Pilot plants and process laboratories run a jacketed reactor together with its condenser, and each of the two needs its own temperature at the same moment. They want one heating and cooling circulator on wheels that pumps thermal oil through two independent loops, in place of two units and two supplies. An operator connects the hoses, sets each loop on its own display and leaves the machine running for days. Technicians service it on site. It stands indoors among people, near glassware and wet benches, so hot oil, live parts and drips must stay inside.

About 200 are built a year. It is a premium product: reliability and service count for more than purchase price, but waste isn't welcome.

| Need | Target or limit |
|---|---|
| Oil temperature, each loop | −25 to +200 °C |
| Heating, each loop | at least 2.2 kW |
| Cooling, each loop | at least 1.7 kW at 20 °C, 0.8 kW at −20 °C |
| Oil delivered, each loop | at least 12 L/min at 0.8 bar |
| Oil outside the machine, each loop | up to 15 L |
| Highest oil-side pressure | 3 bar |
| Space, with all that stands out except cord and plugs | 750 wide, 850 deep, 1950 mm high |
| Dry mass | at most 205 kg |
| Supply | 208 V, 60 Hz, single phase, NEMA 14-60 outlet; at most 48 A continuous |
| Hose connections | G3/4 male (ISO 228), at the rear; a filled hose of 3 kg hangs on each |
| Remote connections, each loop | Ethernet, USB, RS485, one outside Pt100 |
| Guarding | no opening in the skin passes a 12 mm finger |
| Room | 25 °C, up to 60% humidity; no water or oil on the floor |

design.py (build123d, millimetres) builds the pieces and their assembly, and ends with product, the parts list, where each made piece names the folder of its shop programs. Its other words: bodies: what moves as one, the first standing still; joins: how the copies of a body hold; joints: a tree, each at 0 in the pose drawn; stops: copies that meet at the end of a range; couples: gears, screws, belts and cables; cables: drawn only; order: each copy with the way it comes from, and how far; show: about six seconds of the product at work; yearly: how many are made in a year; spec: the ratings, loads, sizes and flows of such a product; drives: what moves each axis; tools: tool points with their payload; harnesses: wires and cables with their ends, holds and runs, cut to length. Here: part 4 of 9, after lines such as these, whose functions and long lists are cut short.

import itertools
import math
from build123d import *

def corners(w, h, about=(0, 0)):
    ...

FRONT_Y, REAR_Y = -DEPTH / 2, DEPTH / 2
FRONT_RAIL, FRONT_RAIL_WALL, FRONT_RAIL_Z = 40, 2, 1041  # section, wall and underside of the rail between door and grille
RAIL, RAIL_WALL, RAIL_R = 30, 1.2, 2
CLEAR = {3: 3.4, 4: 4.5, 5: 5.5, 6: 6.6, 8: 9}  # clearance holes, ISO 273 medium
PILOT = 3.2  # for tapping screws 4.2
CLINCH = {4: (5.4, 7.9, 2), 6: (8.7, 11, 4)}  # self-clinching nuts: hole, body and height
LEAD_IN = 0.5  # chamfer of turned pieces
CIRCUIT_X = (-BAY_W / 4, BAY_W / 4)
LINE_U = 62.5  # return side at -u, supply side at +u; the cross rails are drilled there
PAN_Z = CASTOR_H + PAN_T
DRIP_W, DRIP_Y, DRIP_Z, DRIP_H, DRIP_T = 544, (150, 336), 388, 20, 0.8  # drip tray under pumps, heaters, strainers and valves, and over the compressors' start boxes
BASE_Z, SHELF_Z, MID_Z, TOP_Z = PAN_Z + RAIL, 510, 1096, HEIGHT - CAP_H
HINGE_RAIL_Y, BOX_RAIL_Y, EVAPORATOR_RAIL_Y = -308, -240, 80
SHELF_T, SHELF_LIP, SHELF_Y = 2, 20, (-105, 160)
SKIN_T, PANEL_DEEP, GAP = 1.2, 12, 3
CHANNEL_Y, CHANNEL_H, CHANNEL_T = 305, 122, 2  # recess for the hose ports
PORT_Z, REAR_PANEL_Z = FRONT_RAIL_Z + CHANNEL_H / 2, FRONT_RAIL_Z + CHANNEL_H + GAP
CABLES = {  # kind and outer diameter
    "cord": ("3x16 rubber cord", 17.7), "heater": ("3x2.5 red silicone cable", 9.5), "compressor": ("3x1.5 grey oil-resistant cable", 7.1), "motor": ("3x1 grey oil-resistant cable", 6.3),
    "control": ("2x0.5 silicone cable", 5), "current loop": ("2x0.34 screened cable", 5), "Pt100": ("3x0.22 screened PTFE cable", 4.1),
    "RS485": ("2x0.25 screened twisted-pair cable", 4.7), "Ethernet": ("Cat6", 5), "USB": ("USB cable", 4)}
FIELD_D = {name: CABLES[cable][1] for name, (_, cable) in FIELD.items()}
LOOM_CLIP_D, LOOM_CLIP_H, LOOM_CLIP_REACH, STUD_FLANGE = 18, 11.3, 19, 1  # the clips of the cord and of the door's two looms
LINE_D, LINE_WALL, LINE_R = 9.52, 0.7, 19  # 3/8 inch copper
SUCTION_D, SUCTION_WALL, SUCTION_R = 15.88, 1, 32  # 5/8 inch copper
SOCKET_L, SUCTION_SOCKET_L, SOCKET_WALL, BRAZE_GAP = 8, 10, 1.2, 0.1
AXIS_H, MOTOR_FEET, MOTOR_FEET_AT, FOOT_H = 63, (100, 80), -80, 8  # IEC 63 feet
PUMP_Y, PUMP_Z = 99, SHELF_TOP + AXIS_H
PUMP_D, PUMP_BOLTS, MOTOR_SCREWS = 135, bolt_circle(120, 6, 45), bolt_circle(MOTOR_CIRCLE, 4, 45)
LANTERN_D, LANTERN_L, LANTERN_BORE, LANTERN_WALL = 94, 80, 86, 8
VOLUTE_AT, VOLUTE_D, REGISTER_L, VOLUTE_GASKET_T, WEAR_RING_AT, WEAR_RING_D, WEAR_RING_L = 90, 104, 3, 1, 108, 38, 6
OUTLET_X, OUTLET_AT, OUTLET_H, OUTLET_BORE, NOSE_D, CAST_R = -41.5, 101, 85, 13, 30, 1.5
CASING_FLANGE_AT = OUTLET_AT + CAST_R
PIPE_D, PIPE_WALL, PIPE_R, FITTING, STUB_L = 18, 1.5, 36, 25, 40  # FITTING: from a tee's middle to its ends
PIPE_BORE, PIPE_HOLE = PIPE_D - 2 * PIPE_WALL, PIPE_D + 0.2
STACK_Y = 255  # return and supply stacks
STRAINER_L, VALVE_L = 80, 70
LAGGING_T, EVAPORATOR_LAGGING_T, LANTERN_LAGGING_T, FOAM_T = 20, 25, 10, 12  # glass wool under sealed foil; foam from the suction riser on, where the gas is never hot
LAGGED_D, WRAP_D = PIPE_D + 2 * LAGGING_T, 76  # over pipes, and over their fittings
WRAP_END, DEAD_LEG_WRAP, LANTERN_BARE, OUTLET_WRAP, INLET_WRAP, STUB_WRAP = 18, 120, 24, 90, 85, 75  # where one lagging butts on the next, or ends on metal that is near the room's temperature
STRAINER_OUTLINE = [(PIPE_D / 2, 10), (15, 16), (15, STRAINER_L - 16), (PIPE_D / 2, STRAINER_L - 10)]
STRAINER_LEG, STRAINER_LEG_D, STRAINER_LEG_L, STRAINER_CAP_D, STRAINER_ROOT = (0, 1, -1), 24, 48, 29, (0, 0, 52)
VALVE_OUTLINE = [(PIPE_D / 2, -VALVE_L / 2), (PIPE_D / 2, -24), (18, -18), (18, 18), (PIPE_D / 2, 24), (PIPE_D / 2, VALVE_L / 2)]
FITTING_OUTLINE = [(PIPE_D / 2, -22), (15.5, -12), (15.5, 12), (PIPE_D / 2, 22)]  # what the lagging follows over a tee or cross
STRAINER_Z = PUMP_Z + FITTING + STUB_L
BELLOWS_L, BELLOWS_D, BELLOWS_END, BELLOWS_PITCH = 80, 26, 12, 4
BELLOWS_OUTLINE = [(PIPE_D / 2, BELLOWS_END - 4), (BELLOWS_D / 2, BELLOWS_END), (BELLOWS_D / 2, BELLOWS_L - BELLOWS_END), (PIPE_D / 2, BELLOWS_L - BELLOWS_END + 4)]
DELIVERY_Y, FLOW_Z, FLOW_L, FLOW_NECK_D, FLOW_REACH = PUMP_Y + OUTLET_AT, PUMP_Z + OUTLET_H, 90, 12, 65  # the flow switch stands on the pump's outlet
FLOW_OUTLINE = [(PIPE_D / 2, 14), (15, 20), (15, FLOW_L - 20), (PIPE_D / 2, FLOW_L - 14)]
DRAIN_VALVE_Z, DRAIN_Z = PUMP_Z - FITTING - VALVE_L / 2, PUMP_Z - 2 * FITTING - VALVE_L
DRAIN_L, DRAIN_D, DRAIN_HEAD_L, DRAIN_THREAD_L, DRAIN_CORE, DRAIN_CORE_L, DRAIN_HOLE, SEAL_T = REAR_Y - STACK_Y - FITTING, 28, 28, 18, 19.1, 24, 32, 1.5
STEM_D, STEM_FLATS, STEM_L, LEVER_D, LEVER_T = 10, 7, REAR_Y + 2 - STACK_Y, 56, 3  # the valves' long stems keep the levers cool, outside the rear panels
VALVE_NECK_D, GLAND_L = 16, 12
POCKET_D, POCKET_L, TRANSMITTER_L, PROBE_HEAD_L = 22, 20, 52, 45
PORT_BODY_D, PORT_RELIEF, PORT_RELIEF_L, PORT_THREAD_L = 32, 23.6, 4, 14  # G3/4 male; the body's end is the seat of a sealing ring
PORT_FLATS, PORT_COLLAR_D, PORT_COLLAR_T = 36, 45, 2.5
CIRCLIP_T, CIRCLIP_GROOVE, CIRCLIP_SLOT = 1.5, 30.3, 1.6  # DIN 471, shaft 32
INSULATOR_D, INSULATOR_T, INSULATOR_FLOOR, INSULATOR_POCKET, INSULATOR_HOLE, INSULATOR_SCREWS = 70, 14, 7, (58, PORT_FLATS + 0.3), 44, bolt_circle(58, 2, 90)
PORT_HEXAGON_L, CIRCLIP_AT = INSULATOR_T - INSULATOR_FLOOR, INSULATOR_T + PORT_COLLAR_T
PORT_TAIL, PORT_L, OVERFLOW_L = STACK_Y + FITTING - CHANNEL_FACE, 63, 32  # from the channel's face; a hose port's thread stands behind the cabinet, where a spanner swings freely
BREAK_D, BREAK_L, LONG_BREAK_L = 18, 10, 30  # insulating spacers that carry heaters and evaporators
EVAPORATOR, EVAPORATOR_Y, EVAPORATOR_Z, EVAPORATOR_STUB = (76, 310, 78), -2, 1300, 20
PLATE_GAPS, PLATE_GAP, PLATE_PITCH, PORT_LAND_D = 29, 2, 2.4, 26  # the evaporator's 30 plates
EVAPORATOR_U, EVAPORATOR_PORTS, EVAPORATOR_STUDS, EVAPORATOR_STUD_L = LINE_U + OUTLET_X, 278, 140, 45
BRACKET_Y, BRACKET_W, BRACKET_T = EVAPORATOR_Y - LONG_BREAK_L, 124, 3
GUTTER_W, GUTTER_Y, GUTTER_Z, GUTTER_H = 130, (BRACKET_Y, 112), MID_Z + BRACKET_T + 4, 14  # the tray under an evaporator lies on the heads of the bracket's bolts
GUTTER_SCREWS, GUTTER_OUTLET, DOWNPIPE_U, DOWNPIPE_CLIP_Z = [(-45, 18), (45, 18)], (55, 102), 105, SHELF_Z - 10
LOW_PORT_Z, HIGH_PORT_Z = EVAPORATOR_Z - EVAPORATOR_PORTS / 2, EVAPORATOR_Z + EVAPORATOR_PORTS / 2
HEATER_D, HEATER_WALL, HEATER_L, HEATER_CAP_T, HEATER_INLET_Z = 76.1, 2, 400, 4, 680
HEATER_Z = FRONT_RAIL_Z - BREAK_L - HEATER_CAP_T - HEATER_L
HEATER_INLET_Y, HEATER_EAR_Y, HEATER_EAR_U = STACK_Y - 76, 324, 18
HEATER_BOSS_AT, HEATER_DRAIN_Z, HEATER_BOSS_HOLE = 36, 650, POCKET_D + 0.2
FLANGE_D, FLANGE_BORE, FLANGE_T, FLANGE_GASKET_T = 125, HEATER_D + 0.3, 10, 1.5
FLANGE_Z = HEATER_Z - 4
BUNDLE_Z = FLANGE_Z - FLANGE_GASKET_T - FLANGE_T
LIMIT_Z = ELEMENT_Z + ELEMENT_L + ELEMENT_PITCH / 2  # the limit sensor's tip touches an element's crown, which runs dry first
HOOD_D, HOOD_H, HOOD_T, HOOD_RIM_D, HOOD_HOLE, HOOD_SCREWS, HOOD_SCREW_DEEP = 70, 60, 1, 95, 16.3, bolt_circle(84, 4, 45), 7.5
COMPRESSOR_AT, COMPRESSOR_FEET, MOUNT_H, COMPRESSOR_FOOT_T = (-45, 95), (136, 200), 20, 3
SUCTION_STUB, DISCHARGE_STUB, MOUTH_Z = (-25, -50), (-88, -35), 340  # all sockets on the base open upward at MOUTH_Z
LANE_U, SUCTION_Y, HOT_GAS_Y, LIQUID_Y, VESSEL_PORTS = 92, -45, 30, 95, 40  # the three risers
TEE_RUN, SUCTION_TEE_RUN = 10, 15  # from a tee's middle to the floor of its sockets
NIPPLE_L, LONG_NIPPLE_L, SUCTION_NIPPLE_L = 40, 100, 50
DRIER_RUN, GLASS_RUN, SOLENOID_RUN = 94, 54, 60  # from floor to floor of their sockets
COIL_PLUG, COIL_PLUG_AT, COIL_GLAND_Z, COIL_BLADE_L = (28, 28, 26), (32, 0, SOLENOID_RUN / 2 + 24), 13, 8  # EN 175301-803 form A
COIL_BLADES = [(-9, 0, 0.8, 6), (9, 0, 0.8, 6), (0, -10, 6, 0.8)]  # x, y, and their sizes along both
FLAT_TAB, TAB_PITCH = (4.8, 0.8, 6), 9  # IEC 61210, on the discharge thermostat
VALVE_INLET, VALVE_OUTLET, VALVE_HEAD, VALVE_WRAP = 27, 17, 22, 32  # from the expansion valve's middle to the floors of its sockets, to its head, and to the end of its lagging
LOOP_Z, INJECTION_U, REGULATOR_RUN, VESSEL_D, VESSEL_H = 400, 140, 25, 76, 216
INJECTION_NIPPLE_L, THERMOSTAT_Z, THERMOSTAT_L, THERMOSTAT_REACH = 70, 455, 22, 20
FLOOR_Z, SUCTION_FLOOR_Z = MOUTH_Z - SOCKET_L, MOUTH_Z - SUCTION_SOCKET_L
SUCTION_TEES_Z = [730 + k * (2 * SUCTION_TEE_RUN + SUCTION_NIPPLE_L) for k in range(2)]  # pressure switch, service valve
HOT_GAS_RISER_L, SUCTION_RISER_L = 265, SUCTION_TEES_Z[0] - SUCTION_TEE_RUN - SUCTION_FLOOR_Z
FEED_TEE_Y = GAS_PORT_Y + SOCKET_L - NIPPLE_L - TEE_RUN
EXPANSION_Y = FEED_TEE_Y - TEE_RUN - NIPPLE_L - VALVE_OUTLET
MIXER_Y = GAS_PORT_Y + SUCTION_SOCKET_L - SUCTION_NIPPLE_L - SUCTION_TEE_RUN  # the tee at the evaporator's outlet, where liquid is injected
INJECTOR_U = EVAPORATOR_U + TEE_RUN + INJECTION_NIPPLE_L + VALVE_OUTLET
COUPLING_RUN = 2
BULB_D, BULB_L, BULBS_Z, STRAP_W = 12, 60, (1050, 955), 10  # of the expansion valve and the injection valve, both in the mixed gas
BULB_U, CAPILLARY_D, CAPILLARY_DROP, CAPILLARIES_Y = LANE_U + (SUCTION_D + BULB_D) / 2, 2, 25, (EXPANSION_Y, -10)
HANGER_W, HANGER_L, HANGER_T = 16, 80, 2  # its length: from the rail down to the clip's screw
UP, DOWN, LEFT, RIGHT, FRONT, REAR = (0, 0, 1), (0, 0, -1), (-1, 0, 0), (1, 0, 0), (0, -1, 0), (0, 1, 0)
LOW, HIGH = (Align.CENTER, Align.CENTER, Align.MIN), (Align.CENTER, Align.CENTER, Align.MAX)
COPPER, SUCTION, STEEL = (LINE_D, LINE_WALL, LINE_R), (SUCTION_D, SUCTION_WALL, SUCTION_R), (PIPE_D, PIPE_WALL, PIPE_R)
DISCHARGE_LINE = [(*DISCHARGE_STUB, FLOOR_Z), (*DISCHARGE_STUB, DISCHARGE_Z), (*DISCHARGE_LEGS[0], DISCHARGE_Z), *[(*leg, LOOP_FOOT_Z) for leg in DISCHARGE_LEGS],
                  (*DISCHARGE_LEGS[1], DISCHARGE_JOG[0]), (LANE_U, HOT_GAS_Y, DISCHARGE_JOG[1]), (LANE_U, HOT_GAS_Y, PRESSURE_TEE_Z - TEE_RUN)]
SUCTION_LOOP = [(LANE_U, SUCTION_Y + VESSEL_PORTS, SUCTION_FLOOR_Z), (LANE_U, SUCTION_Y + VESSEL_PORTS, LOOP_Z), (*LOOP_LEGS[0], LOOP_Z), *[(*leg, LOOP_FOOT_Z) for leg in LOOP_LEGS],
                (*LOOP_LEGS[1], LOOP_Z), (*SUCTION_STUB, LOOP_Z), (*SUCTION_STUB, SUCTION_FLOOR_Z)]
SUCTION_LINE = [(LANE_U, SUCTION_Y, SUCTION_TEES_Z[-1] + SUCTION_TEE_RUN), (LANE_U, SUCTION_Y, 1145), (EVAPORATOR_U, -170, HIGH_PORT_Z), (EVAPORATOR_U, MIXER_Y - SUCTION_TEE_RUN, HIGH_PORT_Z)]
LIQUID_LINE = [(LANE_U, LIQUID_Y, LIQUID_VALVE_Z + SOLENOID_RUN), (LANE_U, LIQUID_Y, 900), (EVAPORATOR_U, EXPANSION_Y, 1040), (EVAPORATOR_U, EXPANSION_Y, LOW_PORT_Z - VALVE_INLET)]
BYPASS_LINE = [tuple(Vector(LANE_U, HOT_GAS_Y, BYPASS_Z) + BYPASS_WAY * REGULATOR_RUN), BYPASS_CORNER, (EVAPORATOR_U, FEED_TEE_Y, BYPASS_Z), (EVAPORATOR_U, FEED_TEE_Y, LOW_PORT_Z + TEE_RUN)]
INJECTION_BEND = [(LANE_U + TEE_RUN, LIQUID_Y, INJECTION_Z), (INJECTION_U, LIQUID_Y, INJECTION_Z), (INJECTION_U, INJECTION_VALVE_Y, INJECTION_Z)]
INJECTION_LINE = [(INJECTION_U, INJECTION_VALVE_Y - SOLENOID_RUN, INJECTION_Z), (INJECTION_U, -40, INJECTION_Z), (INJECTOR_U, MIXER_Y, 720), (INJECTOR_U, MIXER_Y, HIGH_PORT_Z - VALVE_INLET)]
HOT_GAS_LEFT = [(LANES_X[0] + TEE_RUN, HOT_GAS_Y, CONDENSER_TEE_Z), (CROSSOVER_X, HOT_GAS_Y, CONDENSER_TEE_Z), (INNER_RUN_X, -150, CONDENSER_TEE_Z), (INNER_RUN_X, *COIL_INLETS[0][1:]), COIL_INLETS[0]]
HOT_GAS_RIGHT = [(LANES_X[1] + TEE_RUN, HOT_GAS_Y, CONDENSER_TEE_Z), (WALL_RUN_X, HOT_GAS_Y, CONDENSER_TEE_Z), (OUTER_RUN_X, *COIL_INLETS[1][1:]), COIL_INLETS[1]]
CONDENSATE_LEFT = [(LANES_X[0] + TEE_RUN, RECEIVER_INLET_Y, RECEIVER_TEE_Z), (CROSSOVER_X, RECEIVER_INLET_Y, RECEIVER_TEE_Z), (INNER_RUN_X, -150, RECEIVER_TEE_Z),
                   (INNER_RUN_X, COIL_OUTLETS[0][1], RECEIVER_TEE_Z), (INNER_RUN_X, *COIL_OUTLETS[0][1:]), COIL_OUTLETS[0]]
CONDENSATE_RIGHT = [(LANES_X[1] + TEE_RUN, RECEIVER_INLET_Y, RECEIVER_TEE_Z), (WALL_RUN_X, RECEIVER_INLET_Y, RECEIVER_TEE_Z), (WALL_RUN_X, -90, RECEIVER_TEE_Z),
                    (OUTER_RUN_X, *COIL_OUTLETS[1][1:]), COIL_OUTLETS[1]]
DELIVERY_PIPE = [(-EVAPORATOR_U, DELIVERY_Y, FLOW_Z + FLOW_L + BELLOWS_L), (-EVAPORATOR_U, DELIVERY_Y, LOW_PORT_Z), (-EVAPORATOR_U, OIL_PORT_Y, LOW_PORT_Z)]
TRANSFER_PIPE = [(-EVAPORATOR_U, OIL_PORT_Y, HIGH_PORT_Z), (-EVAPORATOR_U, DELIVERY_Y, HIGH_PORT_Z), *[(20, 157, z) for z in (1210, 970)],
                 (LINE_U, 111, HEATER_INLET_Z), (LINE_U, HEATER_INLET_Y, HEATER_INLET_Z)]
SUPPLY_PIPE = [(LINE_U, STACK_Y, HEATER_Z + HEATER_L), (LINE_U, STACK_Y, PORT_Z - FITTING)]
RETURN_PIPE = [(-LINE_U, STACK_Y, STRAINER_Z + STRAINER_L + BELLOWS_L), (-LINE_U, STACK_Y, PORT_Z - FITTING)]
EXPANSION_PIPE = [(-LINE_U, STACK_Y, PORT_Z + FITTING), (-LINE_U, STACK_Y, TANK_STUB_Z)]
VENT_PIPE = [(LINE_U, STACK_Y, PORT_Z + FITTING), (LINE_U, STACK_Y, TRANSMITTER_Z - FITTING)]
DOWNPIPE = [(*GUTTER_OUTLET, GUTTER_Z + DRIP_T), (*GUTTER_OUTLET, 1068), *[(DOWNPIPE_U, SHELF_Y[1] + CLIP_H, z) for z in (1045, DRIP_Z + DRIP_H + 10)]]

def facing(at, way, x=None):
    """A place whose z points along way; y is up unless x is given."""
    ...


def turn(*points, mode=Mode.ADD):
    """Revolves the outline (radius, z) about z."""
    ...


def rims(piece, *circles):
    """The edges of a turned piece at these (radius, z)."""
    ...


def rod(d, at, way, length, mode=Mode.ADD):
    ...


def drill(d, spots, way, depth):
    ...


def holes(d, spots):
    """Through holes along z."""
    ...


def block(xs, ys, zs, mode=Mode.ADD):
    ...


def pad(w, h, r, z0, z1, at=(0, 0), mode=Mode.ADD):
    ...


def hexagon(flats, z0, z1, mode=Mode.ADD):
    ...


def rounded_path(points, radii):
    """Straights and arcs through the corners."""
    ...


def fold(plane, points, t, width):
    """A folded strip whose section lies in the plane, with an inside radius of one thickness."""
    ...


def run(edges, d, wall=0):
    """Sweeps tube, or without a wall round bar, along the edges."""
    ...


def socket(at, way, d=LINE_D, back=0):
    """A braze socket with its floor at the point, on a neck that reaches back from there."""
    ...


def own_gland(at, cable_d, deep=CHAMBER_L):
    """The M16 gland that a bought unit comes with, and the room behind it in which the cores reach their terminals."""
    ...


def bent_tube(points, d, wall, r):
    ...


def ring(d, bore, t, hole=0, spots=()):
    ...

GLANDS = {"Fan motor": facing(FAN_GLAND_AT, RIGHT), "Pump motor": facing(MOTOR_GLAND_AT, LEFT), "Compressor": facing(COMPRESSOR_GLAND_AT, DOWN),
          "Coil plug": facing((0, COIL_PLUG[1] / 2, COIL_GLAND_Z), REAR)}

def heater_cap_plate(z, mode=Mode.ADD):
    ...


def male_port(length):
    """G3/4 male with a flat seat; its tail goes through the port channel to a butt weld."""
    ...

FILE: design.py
def make_overflow_port():
    body = OVERFLOW_L - PORT_THREAD_L - PORT_RELIEF_L
    with BuildPart() as port:
        turn((0, 0), (PORT_BODY_D / 2 + 3, 0), (PORT_BODY_D / 2 + 3, body - 2), (PORT_BODY_D / 2 - LEAD_IN, body), (0, body))
        hexagon(PORT_BODY_D, 0, body, Mode.INTERSECT)
        male_port(OVERFLOW_L)
    return port.part


def make_port_insulator():
    """Holds a hose port clear of the channel; the pocket, which faces the channel, takes its hexagon, and so the spanner's torque."""
    with BuildPart() as insulator:
        Cylinder(INSULATOR_D / 2, INSULATOR_T, align=LOW)
        chamfer(insulator.edges().filter_by(GeomType.CIRCLE), LEAD_IN)
        Hole(PORT_BODY_D / 2 + 0.1)
        with BuildSketch(Plane.XY.offset(INSULATOR_FLOOR)):
            SlotOverall(*INSULATOR_POCKET)
        extrude(amount=PORT_HEXAGON_L, mode=Mode.SUBTRACT)
        holes(CLEAR[4], INSULATOR_SCREWS)
    return insulator.part


def make_port_circlip():
    """DIN 471, as it sits in its groove."""
    inner = CIRCLIP_GROOVE / 2
    with BuildPart() as circlip:
        rod(CIRCLIP_GROOVE + 5.6, (0, 0.8, 0), UP, CIRCLIP_T)
        pad(14, 7, 1.5, 0, CIRCLIP_T, (0, -inner - 1.2))
        Hole(inner)
        block((-2.1, 2.1), (-2 * inner, 0), (0, CIRCLIP_T), Mode.SUBTRACT)
        holes(2.5, [(s * 4.5, -inner - 2) for s in (-1, 1)])
    return circlip.part


def make_port_lagging():
    """A sleeve, pushed on over the thread as far as the insulator."""
    with BuildPart() as wrap:
        rod(PORT_BODY_D + 2 * LAGGING_T, (0, 0, INSULATOR_T), UP, PORT_L - PORT_THREAD_L - PORT_RELIEF_L - INSULATOR_T - LEAD_IN)
        Hole(PORT_BODY_D / 2)
        drill(PORT_COLLAR_D, [(0, 0, INSULATOR_T)], UP, PORT_COLLAR_T + CIRCLIP_SLOT)
        drill(7, [(*at, INSULATOR_T) for at in INSULATOR_SCREWS], UP, 4)
    return wrap.part


def make_expansion_joint():
    """A lined bellows: takes up the 2 that a riser grows between the pump and what holds its upper end."""
    pipe, crest = PIPE_D / 2, BELLOWS_D / 2
    waves = [(r, z + k * BELLOWS_PITCH / 4) for z in range(BELLOWS_END, BELLOWS_L - BELLOWS_END, BELLOWS_PITCH) for k, r in enumerate((pipe, crest, crest, pipe))]
    with BuildPart() as joint:
        turn((PIPE_BORE / 2, 0), (pipe, 0), *waves, (pipe, BELLOWS_L), (PIPE_BORE / 2, BELLOWS_L))
    return joint.part


def make_flow_switch():
    """The oil runs up; the neck keeps the contact's head cool, outside the lagging."""
    with BuildPart() as switch:
        turn((0, 0), (PIPE_D / 2, 0), *FLOW_OUTLINE, (PIPE_D / 2, FLOW_L), (0, FLOW_L))
        rod(FLOW_NECK_D, (0, 0, FLOW_L / 2), FRONT, FLOW_REACH)
        rod(24, (0, -FLOW_REACH, FLOW_L / 2), REAR, 22)
        Hole(PIPE_BORE / 2)
    return switch.part


def make_supply_pipe():
    return bent_tube(SUPPLY_PIPE, *STEEL)


def make_delivery_pipe():
    return bent_tube(DELIVERY_PIPE, *STEEL)


def make_transfer_pipe():
    return bent_tube(TRANSFER_PIPE, *STEEL)


def make_return_pipe():
    return bent_tube(RETURN_PIPE, *STEEL)


def make_expansion_pipe():
    return bent_tube(EXPANSION_PIPE, *STEEL)


def make_vent_pipe():
    return bent_tube(VENT_PIPE, *STEEL)


def weld_fitting(*ways):
    """A forged body with a butt-weld end each way."""
    with BuildPart() as fitting:
        Box(22, 22, 22)
        chamfer(fitting.edges(), 1.5)
        for way in ways:
            rod(PIPE_D, (0, 0, 0), way, FITTING)
        Box(16, 16, 16, mode=Mode.SUBTRACT)
        for way in ways:
            drill(PIPE_BORE, [(0, 0, 0)], way, FITTING)
    return fitting.part


def make_strainer():
    """The oil runs down; the screen comes out toward +y."""
    leg, root = STRAINER_LEG, Vector(STRAINER_ROOT)
    with BuildPart() as strainer:
        turn((0, 0), (PIPE_D / 2, 0), *STRAINER_OUTLINE, (PIPE_D / 2, STRAINER_L), (0, STRAINER_L))
        rod(STRAINER_LEG_D, root, leg, STRAINER_LEG_L)
        rod(STRAINER_CAP_D, root + Vector(leg).normalized() * STRAINER_LEG_L, leg, 8)
        drill(PIPE_BORE, [(0, 0, 0)], UP, STRAINER_L)
        drill(14, [root], leg, STRAINER_LEG_L - 2)
    return strainer.part


def make_valve_body():
    with BuildPart() as body:
        turn((0, -VALVE_L / 2), *VALVE_OUTLINE, (0, VALVE_L / 2))
        rod(VALVE_NECK_D, (0, 0, 0), REAR, STEM_L - GLAND_L)
        rod(20, (0, STEM_L - GLAND_L, 0), FRONT, GLAND_L)  # gland
        Sphere(12.55, rotation=(90, 0, 0), mode=Mode.SUBTRACT)
        Hole(PIPE_BORE / 2)
        drill(STEM_D + 0.1, [(0, 0, 0)], REAR, STEM_L)
    return body.part


def make_valve_ball():
    """Ball and stem, shut; two flats take the lever."""
    with BuildPart() as ball:
        Sphere(12.5, rotation=(0, 90, 0))
        rod(STEM_D, (0, 0, 0), UP, STEM_L + LEVER_T - 0.3)
        for s in (-1, 1):
            block((-STEM_D, STEM_D), (s * STEM_FLATS / 2, s * STEM_D), (STEM_L, STEM_L + LEVER_T), Mode.SUBTRACT)
        rod(6, (0, 0, STEM_L), UP, LEVER_T + 5)
        drill(PIPE_BORE, [(-15, 0, 0)], RIGHT, 30)
    return ball.part


def make_valve_lever():
    """Two wings on a round skirt, which closes the panel's hole."""
    with BuildPart() as lever:
        Cylinder(LEVER_D / 2, LEVER_T, align=LOW)
        for s in (-1, 1):
            pad(18, 6, 2.5, LEVER_T, 20, (s * (LEVER_D / 2 - 10), 0))
        fillet(lever.edges().group_by(Axis.Z)[-1], 2)
        with BuildSketch():
            Circle(STEM_D / 2 + 0.05)
            Rectangle(2 * STEM_D, STEM_FLATS + 0.1, mode=Mode.INTERSECT)
        extrude(amount=LEVER_T, mode=Mode.SUBTRACT)
    return lever.part


# ======== Lagging of the oil loop: each length butts on the next, the foil is taped over every seam, and its ends are sealed to the metal


def shortened(points, first, last):
    points = [Vector(p) for p in points]
    return [points[0] + (points[1] - points[0]).normalized() * first, *points[1:-1], points[-1] + (points[-2] - points[-1]).normalized() * last]


def lagging(points, d, _wall, r, ends=(WRAP_END, WRAP_END), t=LAGGING_T):
    """Wound on a tube, as far as the lagging at its ends."""
    return bent_tube(shortened(points, *ends), d + 2 * t, t, r)


def heater_jacket():
    """The outside of a heater's lagging."""
    rim, skin = FLANGE_D / 2 + LAGGING_T, HEATER_D / 2 + LAGGING_T
    base, ledge, crown = BUNDLE_Z - LAGGING_T, FLANGE_Z + FLANGE_T + LAGGING_T, HEATER_Z + HEATER_L + HEATER_CAP_T + LAGGING_T
    with BuildPart() as jacket:
        turn((0, base), (rim, base), (rim, ledge), (skin, ledge), (skin, crown), (0, crown))
        fillet(rims(jacket, (rim, base), (rim, ledge)), LAGGING_T)
    return jacket.part


def heater_wrap():
    """Over both flanges, the shell, the inlet stub, the cap with its ear, and the supply pipe; the terminal hood stays bare to keep the leads cool."""
    shell, rim, hood, pipe = HEATER_D / 2, FLANGE_D / 2, HOOD_RIM_D / 2, PIPE_D / 2
    heads, foot, top, neck, ear = BUNDLE_Z - 4, FLANGE_Z + FLANGE_T, HEATER_Z + HEATER_L, PORT_Z - FITTING - WRAP_END, REAR_Y - PANEL_DEEP - 1 - STACK_Y
    jacket = heater_jacket()
    with BuildPart() as wrap:
        add(jacket)
        rod(LAGGED_D, (0, 0, top), UP, neck - top)
        rod(LAGGED_D, (0, 0, HEATER_INLET_Z), FRONT, INLET_WRAP)
        pad(2 * HEATER_EAR_U + 36, ear, 5, top - LAGGING_T, FRONT_RAIL_Z, (0, ear / 2))
        block((-rim, rim), (CHANNEL_Y - STACK_Y, ear), (FRONT_RAIL_Z, neck), Mode.SUBTRACT)
        turn((0, 0), (hood, 0), (hood, heads), (rim, heads), (rim, foot), (shell, foot), (shell, top), (pipe, top), (pipe, neck), (0, neck), mode=Mode.SUBTRACT)
        heater_cap_plate(top, Mode.SUBTRACT)
        drill(BREAK_D, [(s * HEATER_EAR_U, HEATER_EAR_Y - STACK_Y, top - 4) for s in (-1, 1)], UP, neck - top)
        drill(PIPE_D, [(0, 0, HEATER_INLET_Z)], FRONT, INLET_WRAP)
        drill(POCKET_D, [(0, 0, LIMIT_Z)], FRONT, HEATER_D)
        drill(POCKET_D, [(0, 0, HEATER_DRAIN_Z)], REAR, HEATER_D)
        drill(POCKET_D + 6, [(0, shell + LAGGING_T + 1, HEATER_DRAIN_Z)], REAR, HEATER_D)  # for a socket on the drain
    return wrap.part


def delivery_wrap():
    """It meets the lagging of the return sensor's boss."""
    plain = lagging(DELIVERY_PIPE, *STEEL, ends=(WRAP_END, SUCTION_SOCKET_L))
    with BuildPart() as wrap:
        add(plain)
        drill(POCKET_D + 2 * LAGGING_T, [(-LINE_U, STACK_Y, PORT_Z)], FRONT, FITTING + POCKET_L)
    return wrap.part


def make_transfer_lagging():
    """Where it crosses the delivery pipe, the two lie under one foil."""
    plain, crossing = lagging(TRANSFER_PIPE, *STEEL, ends=(SUCTION_SOCKET_L, HEATER_INLET_Y - STACK_Y + INLET_WRAP)), bent_tube(DELIVERY_PIPE, LAGGED_D, 0, PIPE_R)
    with BuildPart() as wrap:
        add(plain)
        add(crossing, mode=Mode.SUBTRACT)
    return wrap.part


def fitting_wrap(inside, *branches):
    """Over the outline (radius, z); a branch is the diameter that it covers, where it starts, its way and its length."""
    foot, top = inside[0][1], inside[-1][1]
    rod(WRAP_D, (0, 0, foot), UP, top - foot)
    for d, *branch in branches:
        rod(d + 2 * LAGGING_T, *branch)
    turn((0, foot), *inside, (0, top), mode=Mode.SUBTRACT)
    for branch in branches:
        rod(*branch, Mode.SUBTRACT)


def over_bellows(start):
    return [*[(r, start + z) for r, z in BELLOWS_OUTLINE], (PIPE_D / 2, start + BELLOWS_L + WRAP_END)]


def outlet_wrap():
    """From the pump's outlet over flow switch and bellows, against the strainer's lagging."""
    with BuildPart() as wrap:
        fitting_wrap([(PIPE_D / 2, OUTLET_WRAP - OUTLET_H), *FLOW_OUTLINE, *over_bellows(FLOW_L)])
        drill(FLOW_NECK_D, [(0, 0, FLOW_L / 2)], FRONT, FLOW_REACH)
        holes(WRAP_D, [(OUTLET_X, STACK_Y - DELIVERY_Y)])
    return wrap.part


def drain_wrap():
    """Over the drain valve and its neck, the elbow and the port's tail."""
    elbow = DRAIN_Z - DRAIN_VALVE_Z
    inside = [(r, elbow + z) for r, z in FITTING_OUTLINE[1:]] + VALVE_OUTLINE[1:]
    with BuildPart() as wrap:
        rod(WRAP_D, (0, 0, inside[0][1]), DOWN, LAGGING_T)
        fitting_wrap(inside, (VALVE_NECK_D, (0, 0, 0), REAR, STEM_L - 2 * GLAND_L), (PIPE_D, (0, 0, elbow), REAR, FITTING + DRAIN_L - DRAIN_HEAD_L - (DRAIN_D - PIPE_D) / 2))
    return wrap.part


def strainer_wrap():
    """From the pump's tee and inlet to the return pipe's lagging; the screen's cap stays free."""
    tee = PUMP_Z - STRAINER_Z
    with BuildPart() as wrap:
        fitting_wrap([(PIPE_D / 2, tee - FITTING), *[(r, tee + z) for r, z in FITTING_OUTLINE], *STRAINER_OUTLINE, *over_bellows(STRAINER_L)],
                     (STRAINER_LEG_D, STRAINER_ROOT, STRAINER_LEG, STRAINER_LEG_L))
        drill(STRAINER_CAP_D, [Vector(STRAINER_ROOT) + Vector(STRAINER_LEG).normalized() * STRAINER_LEG_L], STRAINER_LEG, WRAP_D)
        drill(PIPE_D, [(0, 0, tee)], FRONT, WRAP_D)
        drill(NOSE_D, [(0, -NOSE_D, tee)], FRONT, WRAP_D)
    return wrap.part


def cross_wrap():
    """Over the sensor's boss, the port's tail and the foot of the dead leg; the pipe above stays bare, which keeps the tank near the room's temperature."""
    channel = CHANNEL_Y - STACK_Y
    with BuildPart() as wrap:
        fitting_wrap([(PIPE_D / 2, -FITTING - WRAP_END), *FITTING_OUTLINE, (PIPE_D / 2, DEAD_LEG_WRAP)], (POCKET_D, (0, 0, 0), FRONT, FITTING + POCKET_L), (PIPE_D, (0, 0, 0), REAR, channel))
        rod(INSULATOR_HOLE, (0, channel, 0), REAR, CHANNEL_T)
        drill(PIPE_D, [(0, channel, 0)], REAR, CHANNEL_T)
        drill(CLINCH[4][1], [(0, channel, z) for _, z in INSULATOR_SCREWS], FRONT, 5)
    return wrap.part


def pump_wrap():
    """Over casing, nose, outlet, cover and the cold end of the lantern; it lies against the shelf, and the laggings of return stack and heaters."""
    lantern, rim, wall, nose, flange, face = LANTERN_D / 2, PUMP_D / 2, VOLUTE_D / 2 + 6, NOSE_D / 2, LANTERN_L - LANTERN_WALL, WEAR_RING_AT + 4
    sleeve, skin, back, front, stack = lantern + LANTERN_LAGGING_T, rim + LAGGING_T, flange - 4 - LAGGING_T, face + LAGGING_T, STACK_Y - PUMP_Y
    heaters = [facing((x - 2 * LINE_U, -PUMP_Z, stack), REAR) * heater_jacket() for x in (0, CIRCUIT_X[1] - CIRCUIT_X[0])]
    with BuildPart() as wrap:
        turn((0, LANTERN_BARE), (sleeve, LANTERN_BARE), (sleeve, back), (skin, back), (skin, front), (0, front))
        chamfer(rims(wrap, (skin, back), (skin, front)), LAGGING_T / 2)
        rod(WRAP_D, (OUTLET_X, 0, OUTLET_AT), REAR, OUTLET_WRAP)
        turn((0, 0), (lantern, 0), (lantern, flange - 3), (lantern + 3, flange), (rim, flange), (rim, CASING_FLANGE_AT), (wall, CASING_FLANGE_AT), (wall, face), (25, face), (22.5, face + 5),
             (nose, face + 5), (nose, stack), (0, stack), mode=Mode.SUBTRACT)
        drill(10, [(*at, flange) for at in PUMP_BOLTS], DOWN, 6)
        drill(PIPE_D, [(OUTLET_X, 0, OUTLET_AT)], REAR, OUTLET_WRAP)
        drill(WRAP_D, [(0, -PUMP_D, stack)], REAR, 2 * PUMP_D)
        add(heaters, mode=Mode.SUBTRACT)
        block((-skin, skin), (-skin, -AXIS_H), (0, SHELF_Y[1] - PUMP_Y), Mode.SUBTRACT)
    return wrap.part


def one_run(*wraps):
    """Wound on without a break, under one foil."""
    with BuildPart() as run:
        for wrap in wraps:
            add(wrap)
    return run.part


def make_return_lagging():
    return one_run(lagging(RETURN_PIPE, *STEEL), *[Pos(*STACKS[0], z) * wrap() for wrap, z in ((cross_wrap, PORT_Z), (strainer_wrap, STRAINER_Z), (drain_wrap, DRAIN_VALVE_Z))])


def make_pump_lagging():
    return one_run(PUMP_AT * pump_wrap(), FLOW_AT * outlet_wrap(), delivery_wrap())


def make_heater_lagging():
    return one_run(heater_wrap(), Pos(0, 0, PORT_Z) * cross_wrap())


# ======== Evaporator


def make_evaporator():
    """Brazed plates: refrigerant sockets and studs on z = 0, weld sockets for the oil on the far face. Oil and refrigerant take the gaps in turn, each brazed shut round the other's ports."""
    w, h, deep = EVAPORATOR
    ends = (-EVAPORATOR_PORTS / 2, EVAPORATOR_PORTS / 2)
    gaps = [(deep - PLATE_GAP) / 2 + (k - PLATE_GAPS // 2) * PLATE_PITCH for k in range(PLATE_GAPS)]
    with BuildPart() as stack:
        pad(w, h, 16, 0, deep)
        for y, d, length in zip(ends, (LINE_D, SUCTION_D), (SOCKET_L, SUCTION_SOCKET_L)):
            socket((EVAPORATOR_U, y, deep + EVAPORATOR_STUB), UP, PIPE_D, EVAPORATOR_STUB)
            drill(PIPE_BORE, [(EVAPORATOR_U, y, gaps[0])], UP, deep + EVAPORATOR_STUB)
            socket((-EVAPORATOR_U, y, length - EVAPORATOR_STUB), DOWN, d, EVAPORATOR_STUB - length)
            drill(d - 2, [(-EVAPORATOR_U, y, gaps[-2] + PLATE_GAP)], DOWN, deep + EVAPORATOR_STUB)
        for s, levels in ((-1, gaps[::2]), (1, gaps[1::2])):
            with BuildSketch(*[Plane.XY.offset(z) for z in levels]):
                RectangleRounded(w - 10, h - 10, 11)
                with Locations(*[(s * EVAPORATOR_U, y) for y in ends]):
                    Circle(PORT_LAND_D / 2, mode=Mode.SUBTRACT)
            extrude(amount=PLATE_GAP, mode=Mode.SUBTRACT)
            rod(6, (0, s * EVAPORATOR_STUDS / 2, 0), DOWN, EVAPORATOR_STUD_L)
    return stack.part


def make_evaporator_bracket():
    """The evaporator's spacers bear on y = 0; the foot spreads to two bolts in a cross rail."""
    reach, half, middle, feed = EVAPORATOR_RAIL_Y - BRACKET_Y, BRACKET_W / 2, EVAPORATOR_Z - MID_Z, LOW_PORT_Z - MID_Z
    side, top = [(half, 10), (LINE_U + 14, reach - 15), (LINE_U + 14, reach + 15)], middle + EVAPORATOR_STUDS / 2 + 15
    with BuildPart() as bracket:
        fold(Plane.YZ, [(-BRACKET_T, top), (-BRACKET_T, 0), (10, 0)], BRACKET_T, BRACKET_W)
        with BuildSketch():
            Polygon(*side, *[(-x, y) for x, y in side[::-1]], align=None)
        extrude(amount=BRACKET_T)
        pad(70, reach - 40, 10, 0, BRACKET_T, (0, reach / 2), Mode.SUBTRACT)
        with BuildSketch(Plane.XZ):
            Polygon((half, feed + 30), (half, top), (15, top), align=None)
            mirror(about=Plane.YZ)
        extrude(amount=BRACKET_T, dir=FRONT, mode=Mode.SUBTRACT)
        holes(CLEAR[6], [(s * LINE_U, reach) for s in (-1, 1)])
        drill(CLEAR[6], [(0, 0, middle + s * EVAPORATOR_STUDS / 2) for s in (-1, 1)], FRONT, BRACKET_T)
        drill(LINE_D + 2 * LAGGING_T + 2, [(EVAPORATOR_U, 0, feed)], FRONT, BRACKET_T)
        drill(CLINCH[4][0], [(x, 0, GUTTER_Z + z - MID_Z) for x, z in GUTTER_SCREWS], FRONT, BRACKET_T)
    return bracket.part


def make_evaporator_tray():
    """Keeps what drips from the evaporator off the pump's motor; its screws lie above its rim."""
    front, rear = GUTTER_Y
    with BuildPart() as trough:
        fold(Plane.YZ, [(front, GUTTER_SCREWS[0][1] + 6), (front, 0), (rear, 0), (rear, GUTTER_H)], DRIP_T, GUTTER_W)
        holes(LINE_D + 0.1, [GUTTER_OUTLET])
        drill(CLEAR[4], [(x, front, z) for x, z in GUTTER_SCREWS], REAR, DRIP_T)
    return trough.part


def make_tray_side():
    half = (GUTTER_Y[1] - GUTTER_Y[0]) / 2
    with BuildPart() as side:
        block((-half, half), (0, GUTTER_H), (0, DRIP_T))
        fillet(side.edges().filter_by(Axis.Z).group_by(Axis.Y)[0], DRIP_T)
    return side.part


def make_downpipe():
    """Leads the evaporator tray's water down into the drip tray."""
    return bent_tube(DOWNPIPE, LINE_D, LINE_WALL, LINE_R)


def evaporator_wrap():
    """Closed all round, and tight on its four stubs and two spacers."""
    (w, h, deep), t, stub = EVAPORATOR, EVAPORATOR_LAGGING_T, EVAPORATOR_STUB + SUCTION_SOCKET_L
    with BuildPart() as wrap:
        pad(w + 2 * t, h + 2 * t, 16 + t, -t, deep + t)
        fillet(wrap.edges().filter_by(Plane.XY), 5)
        for s in (-1, 1):
            rod(LAGGED_D, (EVAPORATOR_U, s * EVAPORATOR_PORTS / 2, deep), UP, stub)
        pad(w, h, 16, 0, deep, mode=Mode.SUBTRACT)
        for s, d in ((-1, LINE_D), (1, SUCTION_D)):
            drill(PIPE_D + 2 * SOCKET_WALL, [(EVAPORATOR_U, s * EVAPORATOR_PORTS / 2, deep)], UP, stub)
            for bore, depth in ((d + 2 * SOCKET_WALL, EVAPORATOR_STUB), (d, t)):
                drill(bore, [(-EVAPORATOR_U, s * EVAPORATOR_PORTS / 2, 0)], DOWN, depth)
            drill(BREAK_D, [(0, s * EVAPORATOR_STUDS / 2, 0)], DOWN, t)
    return wrap.part


# ======== Refrigeration circuit


def make_compressor():
    """A hermetic shell on its foot plate, with the box for relay and capacitors behind."""
    with BuildPart() as compressor:
        with BuildSketch(Plane.XY.offset(COMPRESSOR_FOOT_T)):
            SlotOverall(232, 164, rotation=90)
        extrude(amount=246)
        fillet(compressor.edges().group_by(Axis.Z)[-1], 65)
        fillet(compressor.edges().group_by(Axis.Z)[0], 40)
        with BuildSketch(Plane.XY.offset(140)):  # weld seam
            SlotOverall(238, 170, rotation=90)
        extrude(amount=10)
        pad(COMPRESSOR_FEET[0] + 28, COMPRESSOR_FEET[1] + 28, 14, 0, COMPRESSOR_FOOT_T)
        drill(CLEAR[8], [(x, y, 0) for x, y in corners(*COMPRESSOR_FEET)], UP, COMPRESSOR_FOOT_T)
        block((-40, 40), (95, 165), (50, 130))
        own_gland(GLANDS["Compressor"], FIELD_D["compressor"])
        for (u, y), (d, wall, r), floor in ((SUCTION_STUB, SUCTION, SUCTION_FLOOR_Z), (DISCHARGE_STUB, COPPER, FLOOR_Z)):
            x, y, z = u - COMPRESSOR_AT[0], y - COMPRESSOR_AT[1], floor - PAN_Z - MOUNT_H
            run(rounded_path([(x, -80, 110), (x, y, 110), (x, y, z)], [20]), d)
            socket((x, y, z), UP, d, 3)
            drill(d - 2 * wall, [(x, y, z)], DOWN, 60)
    return compressor.part


def make_compressor_mount():
    with BuildPart() as mount:
        turn((4, 0), (15, 0), (15, MOUNT_H), (4, MOUNT_H), (4, MOUNT_H + 20), (0, MOUNT_H + 20), (0, 9), (4, 9))
    return mount.part


def upright_vessel(d, floor, dips):
    """A welded shell on an M8 stud, with two sockets on top, front and rear; their tubes reach down inside to the heights dips."""
    r, top = VESSEL_D / 2, VESSEL_H
    turn((0, -14), (4, -14), (4, 0), (22, 0), (r, 14), (r, top - 8), (r - 6, top), (0, top), (0, top - 2), (r - 7, top - 2), (r - 2, top - 9), (r - 2, 15), (21, 2), (0, 2))
    for y, dip in zip((-VESSEL_PORTS / 2, VESSEL_PORTS / 2), dips):
        rod(d, (0, y, dip), UP, top - dip)
        socket((0, y, floor - PAN_Z), UP, d, floor - PAN_Z - top + 1)
        drill(d - 2, [(0, y, dip)], UP, MOUTH_Z)


def make_receiver():
    """Liquid leaves from the bottom, by the front socket."""
    with BuildPart() as vessel:
        upright_vessel(LINE_D, FLOOR_Z, (30, 210))
    return vessel.part


def make_accumulator():
    """Gas enters by the front socket. The compressor draws vapour from under the lid, through a U-tube to the rear socket; a small hole in its bend meters the oil back."""
    bend_z, mouth_z = 32, 195
    outlet, intake = Vector(0, VESSEL_PORTS / 2, bend_z), Vector(-24, -6, bend_z)
    lowest = (outlet + intake) / 2 - Vector(0, 0, (outlet - intake).length / 2)
    with BuildPart() as vessel:
        upright_vessel(SUCTION_D, SUCTION_FLOOR_Z, (170, bend_z))
        run([Edge.make_three_point_arc(outlet, lowest, intake), Edge.make_line(intake, (intake.X, intake.Y, mouth_z))], SUCTION_D, SUCTION_WALL)
        drill(1.2, [lowest], DOWN, SUCTION_D / 2 + 1)
    return vessel.part

def in_line(length, d=LINE_D, bore=7.5):
    """Sockets at both ends of a run along z, and the way through."""
    socket((0, 0, 0), DOWN, d, length / 2)
    socket((0, 0, length), UP, d, length / 2)
    drill(bore, [(0, 0, 0)], UP, length)


def make_drier():
    with BuildPart() as drier:
        turn((0, 8), (12, 8), (27, 18), (27, DRIER_RUN - 18), (12, DRIER_RUN - 8), (0, DRIER_RUN - 8))
        in_line(DRIER_RUN)
    return drier.part


def make_sight_glass():
    with BuildPart() as glass:
        block((-9, 9), (-12, 12), (GLASS_RUN / 2 - 14, GLASS_RUN / 2 + 14))
        rod(22, (0, 0, GLASS_RUN / 2), RIGHT, 18)
        drill(15, [(18, 0, GLASS_RUN / 2)], LEFT, 1.5)
        in_line(GLASS_RUN)
    return glass.part


def make_solenoid_valve():
    with BuildPart() as valve:
        block((-9, 12), (-12, 12), (SOLENOID_RUN / 2 - 15, SOLENOID_RUN / 2 + 15))
        rod(12, (0, 0, SOLENOID_RUN / 2), RIGHT, 56)  # armature tube
        in_line(SOLENOID_RUN, bore=6)
    return valve.part


def coil_blades(face, mode):
    for x, y, w, h in COIL_BLADES:
        with Locations(face * Pos(x, y)):
            Box(w, h, COIL_BLADE_L, align=LOW, mode=mode)


def make_solenoid_coil():
    with BuildPart() as coil:
        block((12, 52), (-16, 16), (SOLENOID_RUN / 2 - 17, COIL_PLUG_AT[2]))
        fillet(coil.edges().filter_by(Axis.X), 5)
        drill(12.1, [(0, 0, SOLENOID_RUN / 2)], RIGHT, 56)
        coil_blades(Pos(COIL_PLUG_AT), Mode.ADD)
        drill(3, [COIL_PLUG_AT], DOWN, 6)
    return coil.part


def make_coil_plug():
    """EN 175301-803 form A, held by one M3 screw; its face lies on z = 0."""
    with BuildPart() as plug:
        pad(*COIL_PLUG[:2], 3, 0, COIL_PLUG[2])
        chamfer(plug.edges().group_by(Axis.Z)[-1], 1.5)
        own_gland(GLANDS["Coil plug"], CABLES["control"][1], 2)
        coil_blades(Pos(), Mode.SUBTRACT)
        Hole(CLEAR[3] / 2)
    return plug.part


def make_expansion_valve():
    """An angle valve: in from below, out toward +y, the diaphragm on top."""
    with BuildPart() as valve:
        block((-10, 10), (-12, 12), (-16, 16))
        turn((0, 16), (7, 16), (7, VALVE_HEAD), (22, 26), (22, 30), (5, 35), (0, 35))
        rod(14, (0, 0, 0), FRONT, 26)  # cap over the superheat screw
        socket((0, 0, -VALVE_INLET), DOWN, back=15)
        socket((0, VALVE_OUTLET, 0), REAR, back=10)
        drill(5, [(0, 0, 0)], DOWN, VALVE_INLET)
        drill(7.5, [(0, -4, 0)], REAR, VALVE_OUTLET + 4)
    return valve.part


def make_bypass_regulator():
    """An angle valve that lets hot gas through as the evaporator's pressure falls: in from below, out toward +x; diaphragm, spring and setting cap on top."""
    with BuildPart() as valve:
        hexagon(24, -14, 14)
        turn((0, 14), (9, 14), (9, 20), (24, 24), (24, 29), (12, 34), (12, 66), (8, 70), (0, 70))
        hexagon(14, 70, 82)
        for way in (DOWN, RIGHT):
            socket(Vector(way) * REGULATOR_RUN, way, back=REGULATOR_RUN - 8)
        drill(4, [(0, 0, 0)], DOWN, REGULATOR_RUN)
        drill(7.5, [(-4, 0, 0)], RIGHT, REGULATOR_RUN + 4)
    return valve.part


THERMOSTAT_TABS = facing((-8, -14, THERMOSTAT_L / 2), LEFT, UP)


def make_discharge_thermostat():
    """Clipped to the discharge line, which runs along z."""
    with BuildPart() as thermostat:
        pad(16, THERMOSTAT_REACH, 3, 0, THERMOSTAT_L, (0, -THERMOSTAT_REACH / 2))
        rod(LINE_D + 1.6, (0, 0, (THERMOSTAT_L - STRAP_W) / 2), UP, STRAP_W)
        Hole(LINE_D / 2)
        with Locations(THERMOSTAT_TABS), GridLocations(TAB_PITCH, 0, 2, 1):
            Box(*FLAT_TAB, align=LOW)
    return thermostat.part


def make_valve_bulb():
    """Strapped to the suction line, which runs along z."""
    with BuildPart() as bulb:
        rod(BULB_D, ((SUCTION_D + BULB_D) / 2 - 0.2, 0, 0), UP, BULB_L)
        rod(SUCTION_D + 1, (0, 0, (BULB_L - STRAP_W) / 2), UP, STRAP_W)
        Hole(SUCTION_D / 2)
    return bulb.part


def suction_wrap():
    """From the evaporator over the injection tee and its nipple, and over both valves' bulbs."""
    start, mixer, tee = (EVAPORATOR_U, EVAPORATOR_Y - EVAPORATOR_LAGGING_T, HIGH_PORT_Z), (EVAPORATOR_U, MIXER_Y, HIGH_PORT_Z), SUCTION_TEE_RUN + SUCTION_SOCKET_L
    branch, lowest = INJECTOR_U - VALVE_WRAP - EVAPORATOR_U, BULBS_Z[1] - CAPILLARY_DROP - LAGGING_T
    plain = lagging([*SUCTION_LINE[:-1], start], *SUCTION, ends=(WRAP_END, 0))
    with BuildPart() as wrap:
        add(plain)
        rod(LINE_D + 2 * LAGGING_T, mixer, RIGHT, branch)
        drill(SUCTION_D + 4, [(EVAPORATOR_U, MIXER_Y + tee, HIGH_PORT_Z)], FRONT, 2 * tee)
        for bore, depth in ((LINE_D + 2 * SOCKET_WALL, TEE_RUN + SOCKET_L), (LINE_D, branch)):
            drill(bore, [mixer], RIGHT, depth)
        rod(BULB_D + 2 * LAGGING_T, (BULB_U, SUCTION_Y, lowest), UP, BULBS_Z[0] + BULB_L + LAGGING_T - lowest)
        drill(SUCTION_D + 1, [(LANE_U, SUCTION_Y, lowest)], UP, BULBS_Z[0] + BULB_L + LAGGING_T - lowest)
        for z, way in zip(BULBS_Z, (FRONT, REAR)):
            drill(BULB_D + 0.6, [(BULB_U, SUCTION_Y, z + BULB_L)], DOWN, BULB_L + CAPILLARY_DROP + CAPILLARY_D)
            drill(CAPILLARY_D, [(BULB_U, SUCTION_Y, z - CAPILLARY_DROP)], way, WRAP_D)
    return wrap.part


def feed_wrap():
    """From the evaporator's lagging through the bracket, and over the feed tee."""
    tee, start, end = TEE_RUN + SOCKET_L, EVAPORATOR_Y - EVAPORATOR_LAGGING_T - FEED_TEE_Y, EXPANSION_Y + VALVE_WRAP - FEED_TEE_Y
    with BuildPart() as wrap:
        rod(LINE_D + 2 * LAGGING_T, (0, start, 0), FRONT, start - end)
        drill(LINE_D, [(0, start, 0)], FRONT, start - end)
        drill(LINE_D + 4, [(0, -tee, 0)], REAR, 2 * tee)
        for bore, depth in ((LINE_D + 2 * SOCKET_WALL, tee), (LINE_D, WRAP_D)):
            drill(bore, [(0, 0, 0)], UP, depth)
    return wrap.part


def valve_wrap():
    """Round the body of a thermostatic valve, whose head must stay warm."""
    valve = make_expansion_valve()
    with BuildPart() as wrap:
        rod(WRAP_D, (0, VALVE_WRAP, 0), FRONT, WRAP_D)
        block((-WRAP_D, WRAP_D), (-WRAP_D, WRAP_D), (VALVE_HEAD, WRAP_D), Mode.SUBTRACT)
        drill(LINE_D, [(0, -LINE_D, 0)], REAR, WRAP_D)
        drill(LINE_D, [(0, 0, LINE_D)], DOWN, WRAP_D)
        drill(LINE_D + SOCKET_WALL, [(0, VALVE_OUTLET, 0)], REAR, SOCKET_L)
        drill(LINE_D + SOCKET_WALL, [(0, 0, -VALVE_INLET)], DOWN, SOCKET_L)
        add(valve, mode=Mode.SUBTRACT)
    return wrap.part


def make_evaporator_lagging():
    return one_run(EVAPORATOR_AT * evaporator_wrap(), Pos(EVAPORATOR_U, FEED_TEE_Y, LOW_PORT_Z) * feed_wrap(), suction_wrap(), *[at * valve_wrap() for at in (EXPANSION_VALVE, INJECTION_VALVE)])


def make_riser_lagging():
    """Up the suction riser and round its two tees."""
    tee = SUCTION_TEE_RUN + SUCTION_SOCKET_L
    with BuildPart() as wrap:
        rod(SUCTION_D + 2 * FOAM_T, (0, 0, MOUTH_Z), UP, SUCTION_TEES_Z[-1] + SUCTION_TEE_RUN + WRAP_END - MOUTH_Z)
        drill(SUCTION_D, [(0, 0, MOUTH_Z)], UP, SUCTION_TEES_Z[-1])
        for z in SUCTION_TEES_Z:
            drill(SUCTION_D + 4, [(0, 0, z - tee)], UP, 2 * tee)
            for bore, depth in ((LINE_D + 2 * SOCKET_WALL, TEE_RUN + SOCKET_L), (LINE_D, WRAP_D)):
                drill(bore, [(0, 0, z)], LEFT, depth)
    return wrap.part


def make_loop_lagging():
    """From the accumulator round the suction loop, and down the compressor's stub."""
    plain = lagging(SUCTION_LOOP, *SUCTION, ends=(SUCTION_SOCKET_L, -STUB_WRAP), t=FOAM_T)
    with BuildPart() as wrap:
        add(plain)
        drill(SUCTION_D + 2 * SOCKET_WALL, [(*SUCTION_STUB, MOUTH_Z)], DOWN, SUCTION_SOCKET_L + 3)
        drill(SUCTION_D + 2 * FOAM_T, [(LANE_U, SUCTION_Y, MOUTH_Z)], UP, LOOP_Z)  # it lies against the riser's
    return wrap.part


def make_accumulator_lagging():
    """From the pan to the sockets' mouths; its foot is drawn in beside the rail."""
    r, top, foot = VESSEL_D / 2, MOUTH_Z - PAN_Z, RAIL + 2
    with BuildPart() as wrap:
        turn((22, 0), (r + FOAM_T / 2, 0), (r + FOAM_T / 2, foot), (r + FOAM_T, foot), (r + FOAM_T, top), (0, top), (0, VESSEL_H), (r - 6, VESSEL_H), (r, VESSEL_H - 8), (r, 14))
        fillet(rims(wrap, (r + FOAM_T, top)), 8)
        drill(SUCTION_D + 2 * SOCKET_WALL, [(0, s * VESSEL_PORTS / 2, VESSEL_H) for s in (-1, 1)], UP, top - VESSEL_H)
    return wrap.part


def copper_tee(d, half):
    """A run along z and a 9.52 branch toward +x."""
    with BuildPart() as tee:
        socket((TEE_RUN, 0, 0), RIGHT, back=TEE_RUN)
        rod(d + 3.5, (0, 0, -8), UP, 16)
        socket((0, 0, -half), DOWN, d, half)
        socket((0, 0, half), UP, d, half)
        Hole(d / 2 - 0.7)
        drill(7.5, [(0, 0, 0)], RIGHT, TEE_RUN)
    return tee.part


def make_coupling():
    with BuildPart() as coupling:
        in_line(COUPLING_RUN)
    return coupling.part


def make_pressure_switch():
    with BuildPart() as switch:
        turn((3, 0), (LINE_D / 2, 0), (LINE_D / 2, 32), (14, 36), (14, 62), (0, 62), (0, 32), (3, 32))
    return switch.part


def make_service_valve():
    """1/4 inch flare, 7/16-20, under its cap."""
    with BuildPart() as valve:
        turn((3, 0), (LINE_D / 2, 0), (LINE_D / 2, 28), (5.55, 28), (5.55, 38), (7, 38), (7, 50), (0, 50), (0, 28), (3, 28))
        hexagon(13, 28, 33)
    return valve.part


def make_nipple():
    return ring(LINE_D, LINE_D - 2 * LINE_WALL, NIPPLE_L)


def make_long_nipple():
    return ring(LINE_D, LINE_D - 2 * LINE_WALL, LONG_NIPPLE_L)


def make_hot_gas_riser():
    return ring(LINE_D, LINE_D - 2 * LINE_WALL, HOT_GAS_RISER_L)


def make_suction_riser():
    return ring(SUCTION_D, SUCTION_D - 2 * SUCTION_WALL, SUCTION_RISER_L)


def make_suction_nipple():
    return ring(SUCTION_D, SUCTION_D - 2 * SUCTION_WALL, SUCTION_NIPPLE_L)


def make_discharge_line():
    return bent_tube(DISCHARGE_LINE, *COPPER)


def make_suction_loop():
    return bent_tube(SUCTION_LOOP, *SUCTION)


def make_suction_line():
    return bent_tube(SUCTION_LINE, *SUCTION)


def make_liquid_line():
    return bent_tube(LIQUID_LINE, *COPPER)


def make_bypass_line():
    return bent_tube(BYPASS_LINE, *COPPER)


def make_injection_bend():
    return bent_tube(INJECTION_BEND, *COPPER)


def make_injection_line():
    return bent_tube(INJECTION_LINE, *COPPER)


def make_injection_nipple():
    return ring(LINE_D, LINE_D - 2 * LINE_WALL, INJECTION_NIPPLE_L)


def make_left_hot_gas_line():
    return bent_tube(HOT_GAS_LEFT, *COPPER)


def make_right_hot_gas_line():
    return bent_tube(HOT_GAS_RIGHT, *COPPER)


def make_left_condensate_line():
    return bent_tube(CONDENSATE_LEFT, *COPPER)


def make_right_condensate_line():
    return bent_tube(CONDENSATE_RIGHT, *COPPER)


# ======== What carries the cables and lines


def make_loom_hanger():
    """Its edge at +x is welded under a rail; a clip is screwed to its face at the origin."""
    with BuildPart() as hanger:
        block((-LOOM_CLIP_REACH, HANGER_L), (-HANGER_W / 2, HANGER_W / 2), (-HANGER_T, 0))
        fillet(hanger.edges().filter_by(Axis.Z).group_by(Axis.X)[0], 5)
        Hole(PILOT / 2)
    return hanger.part
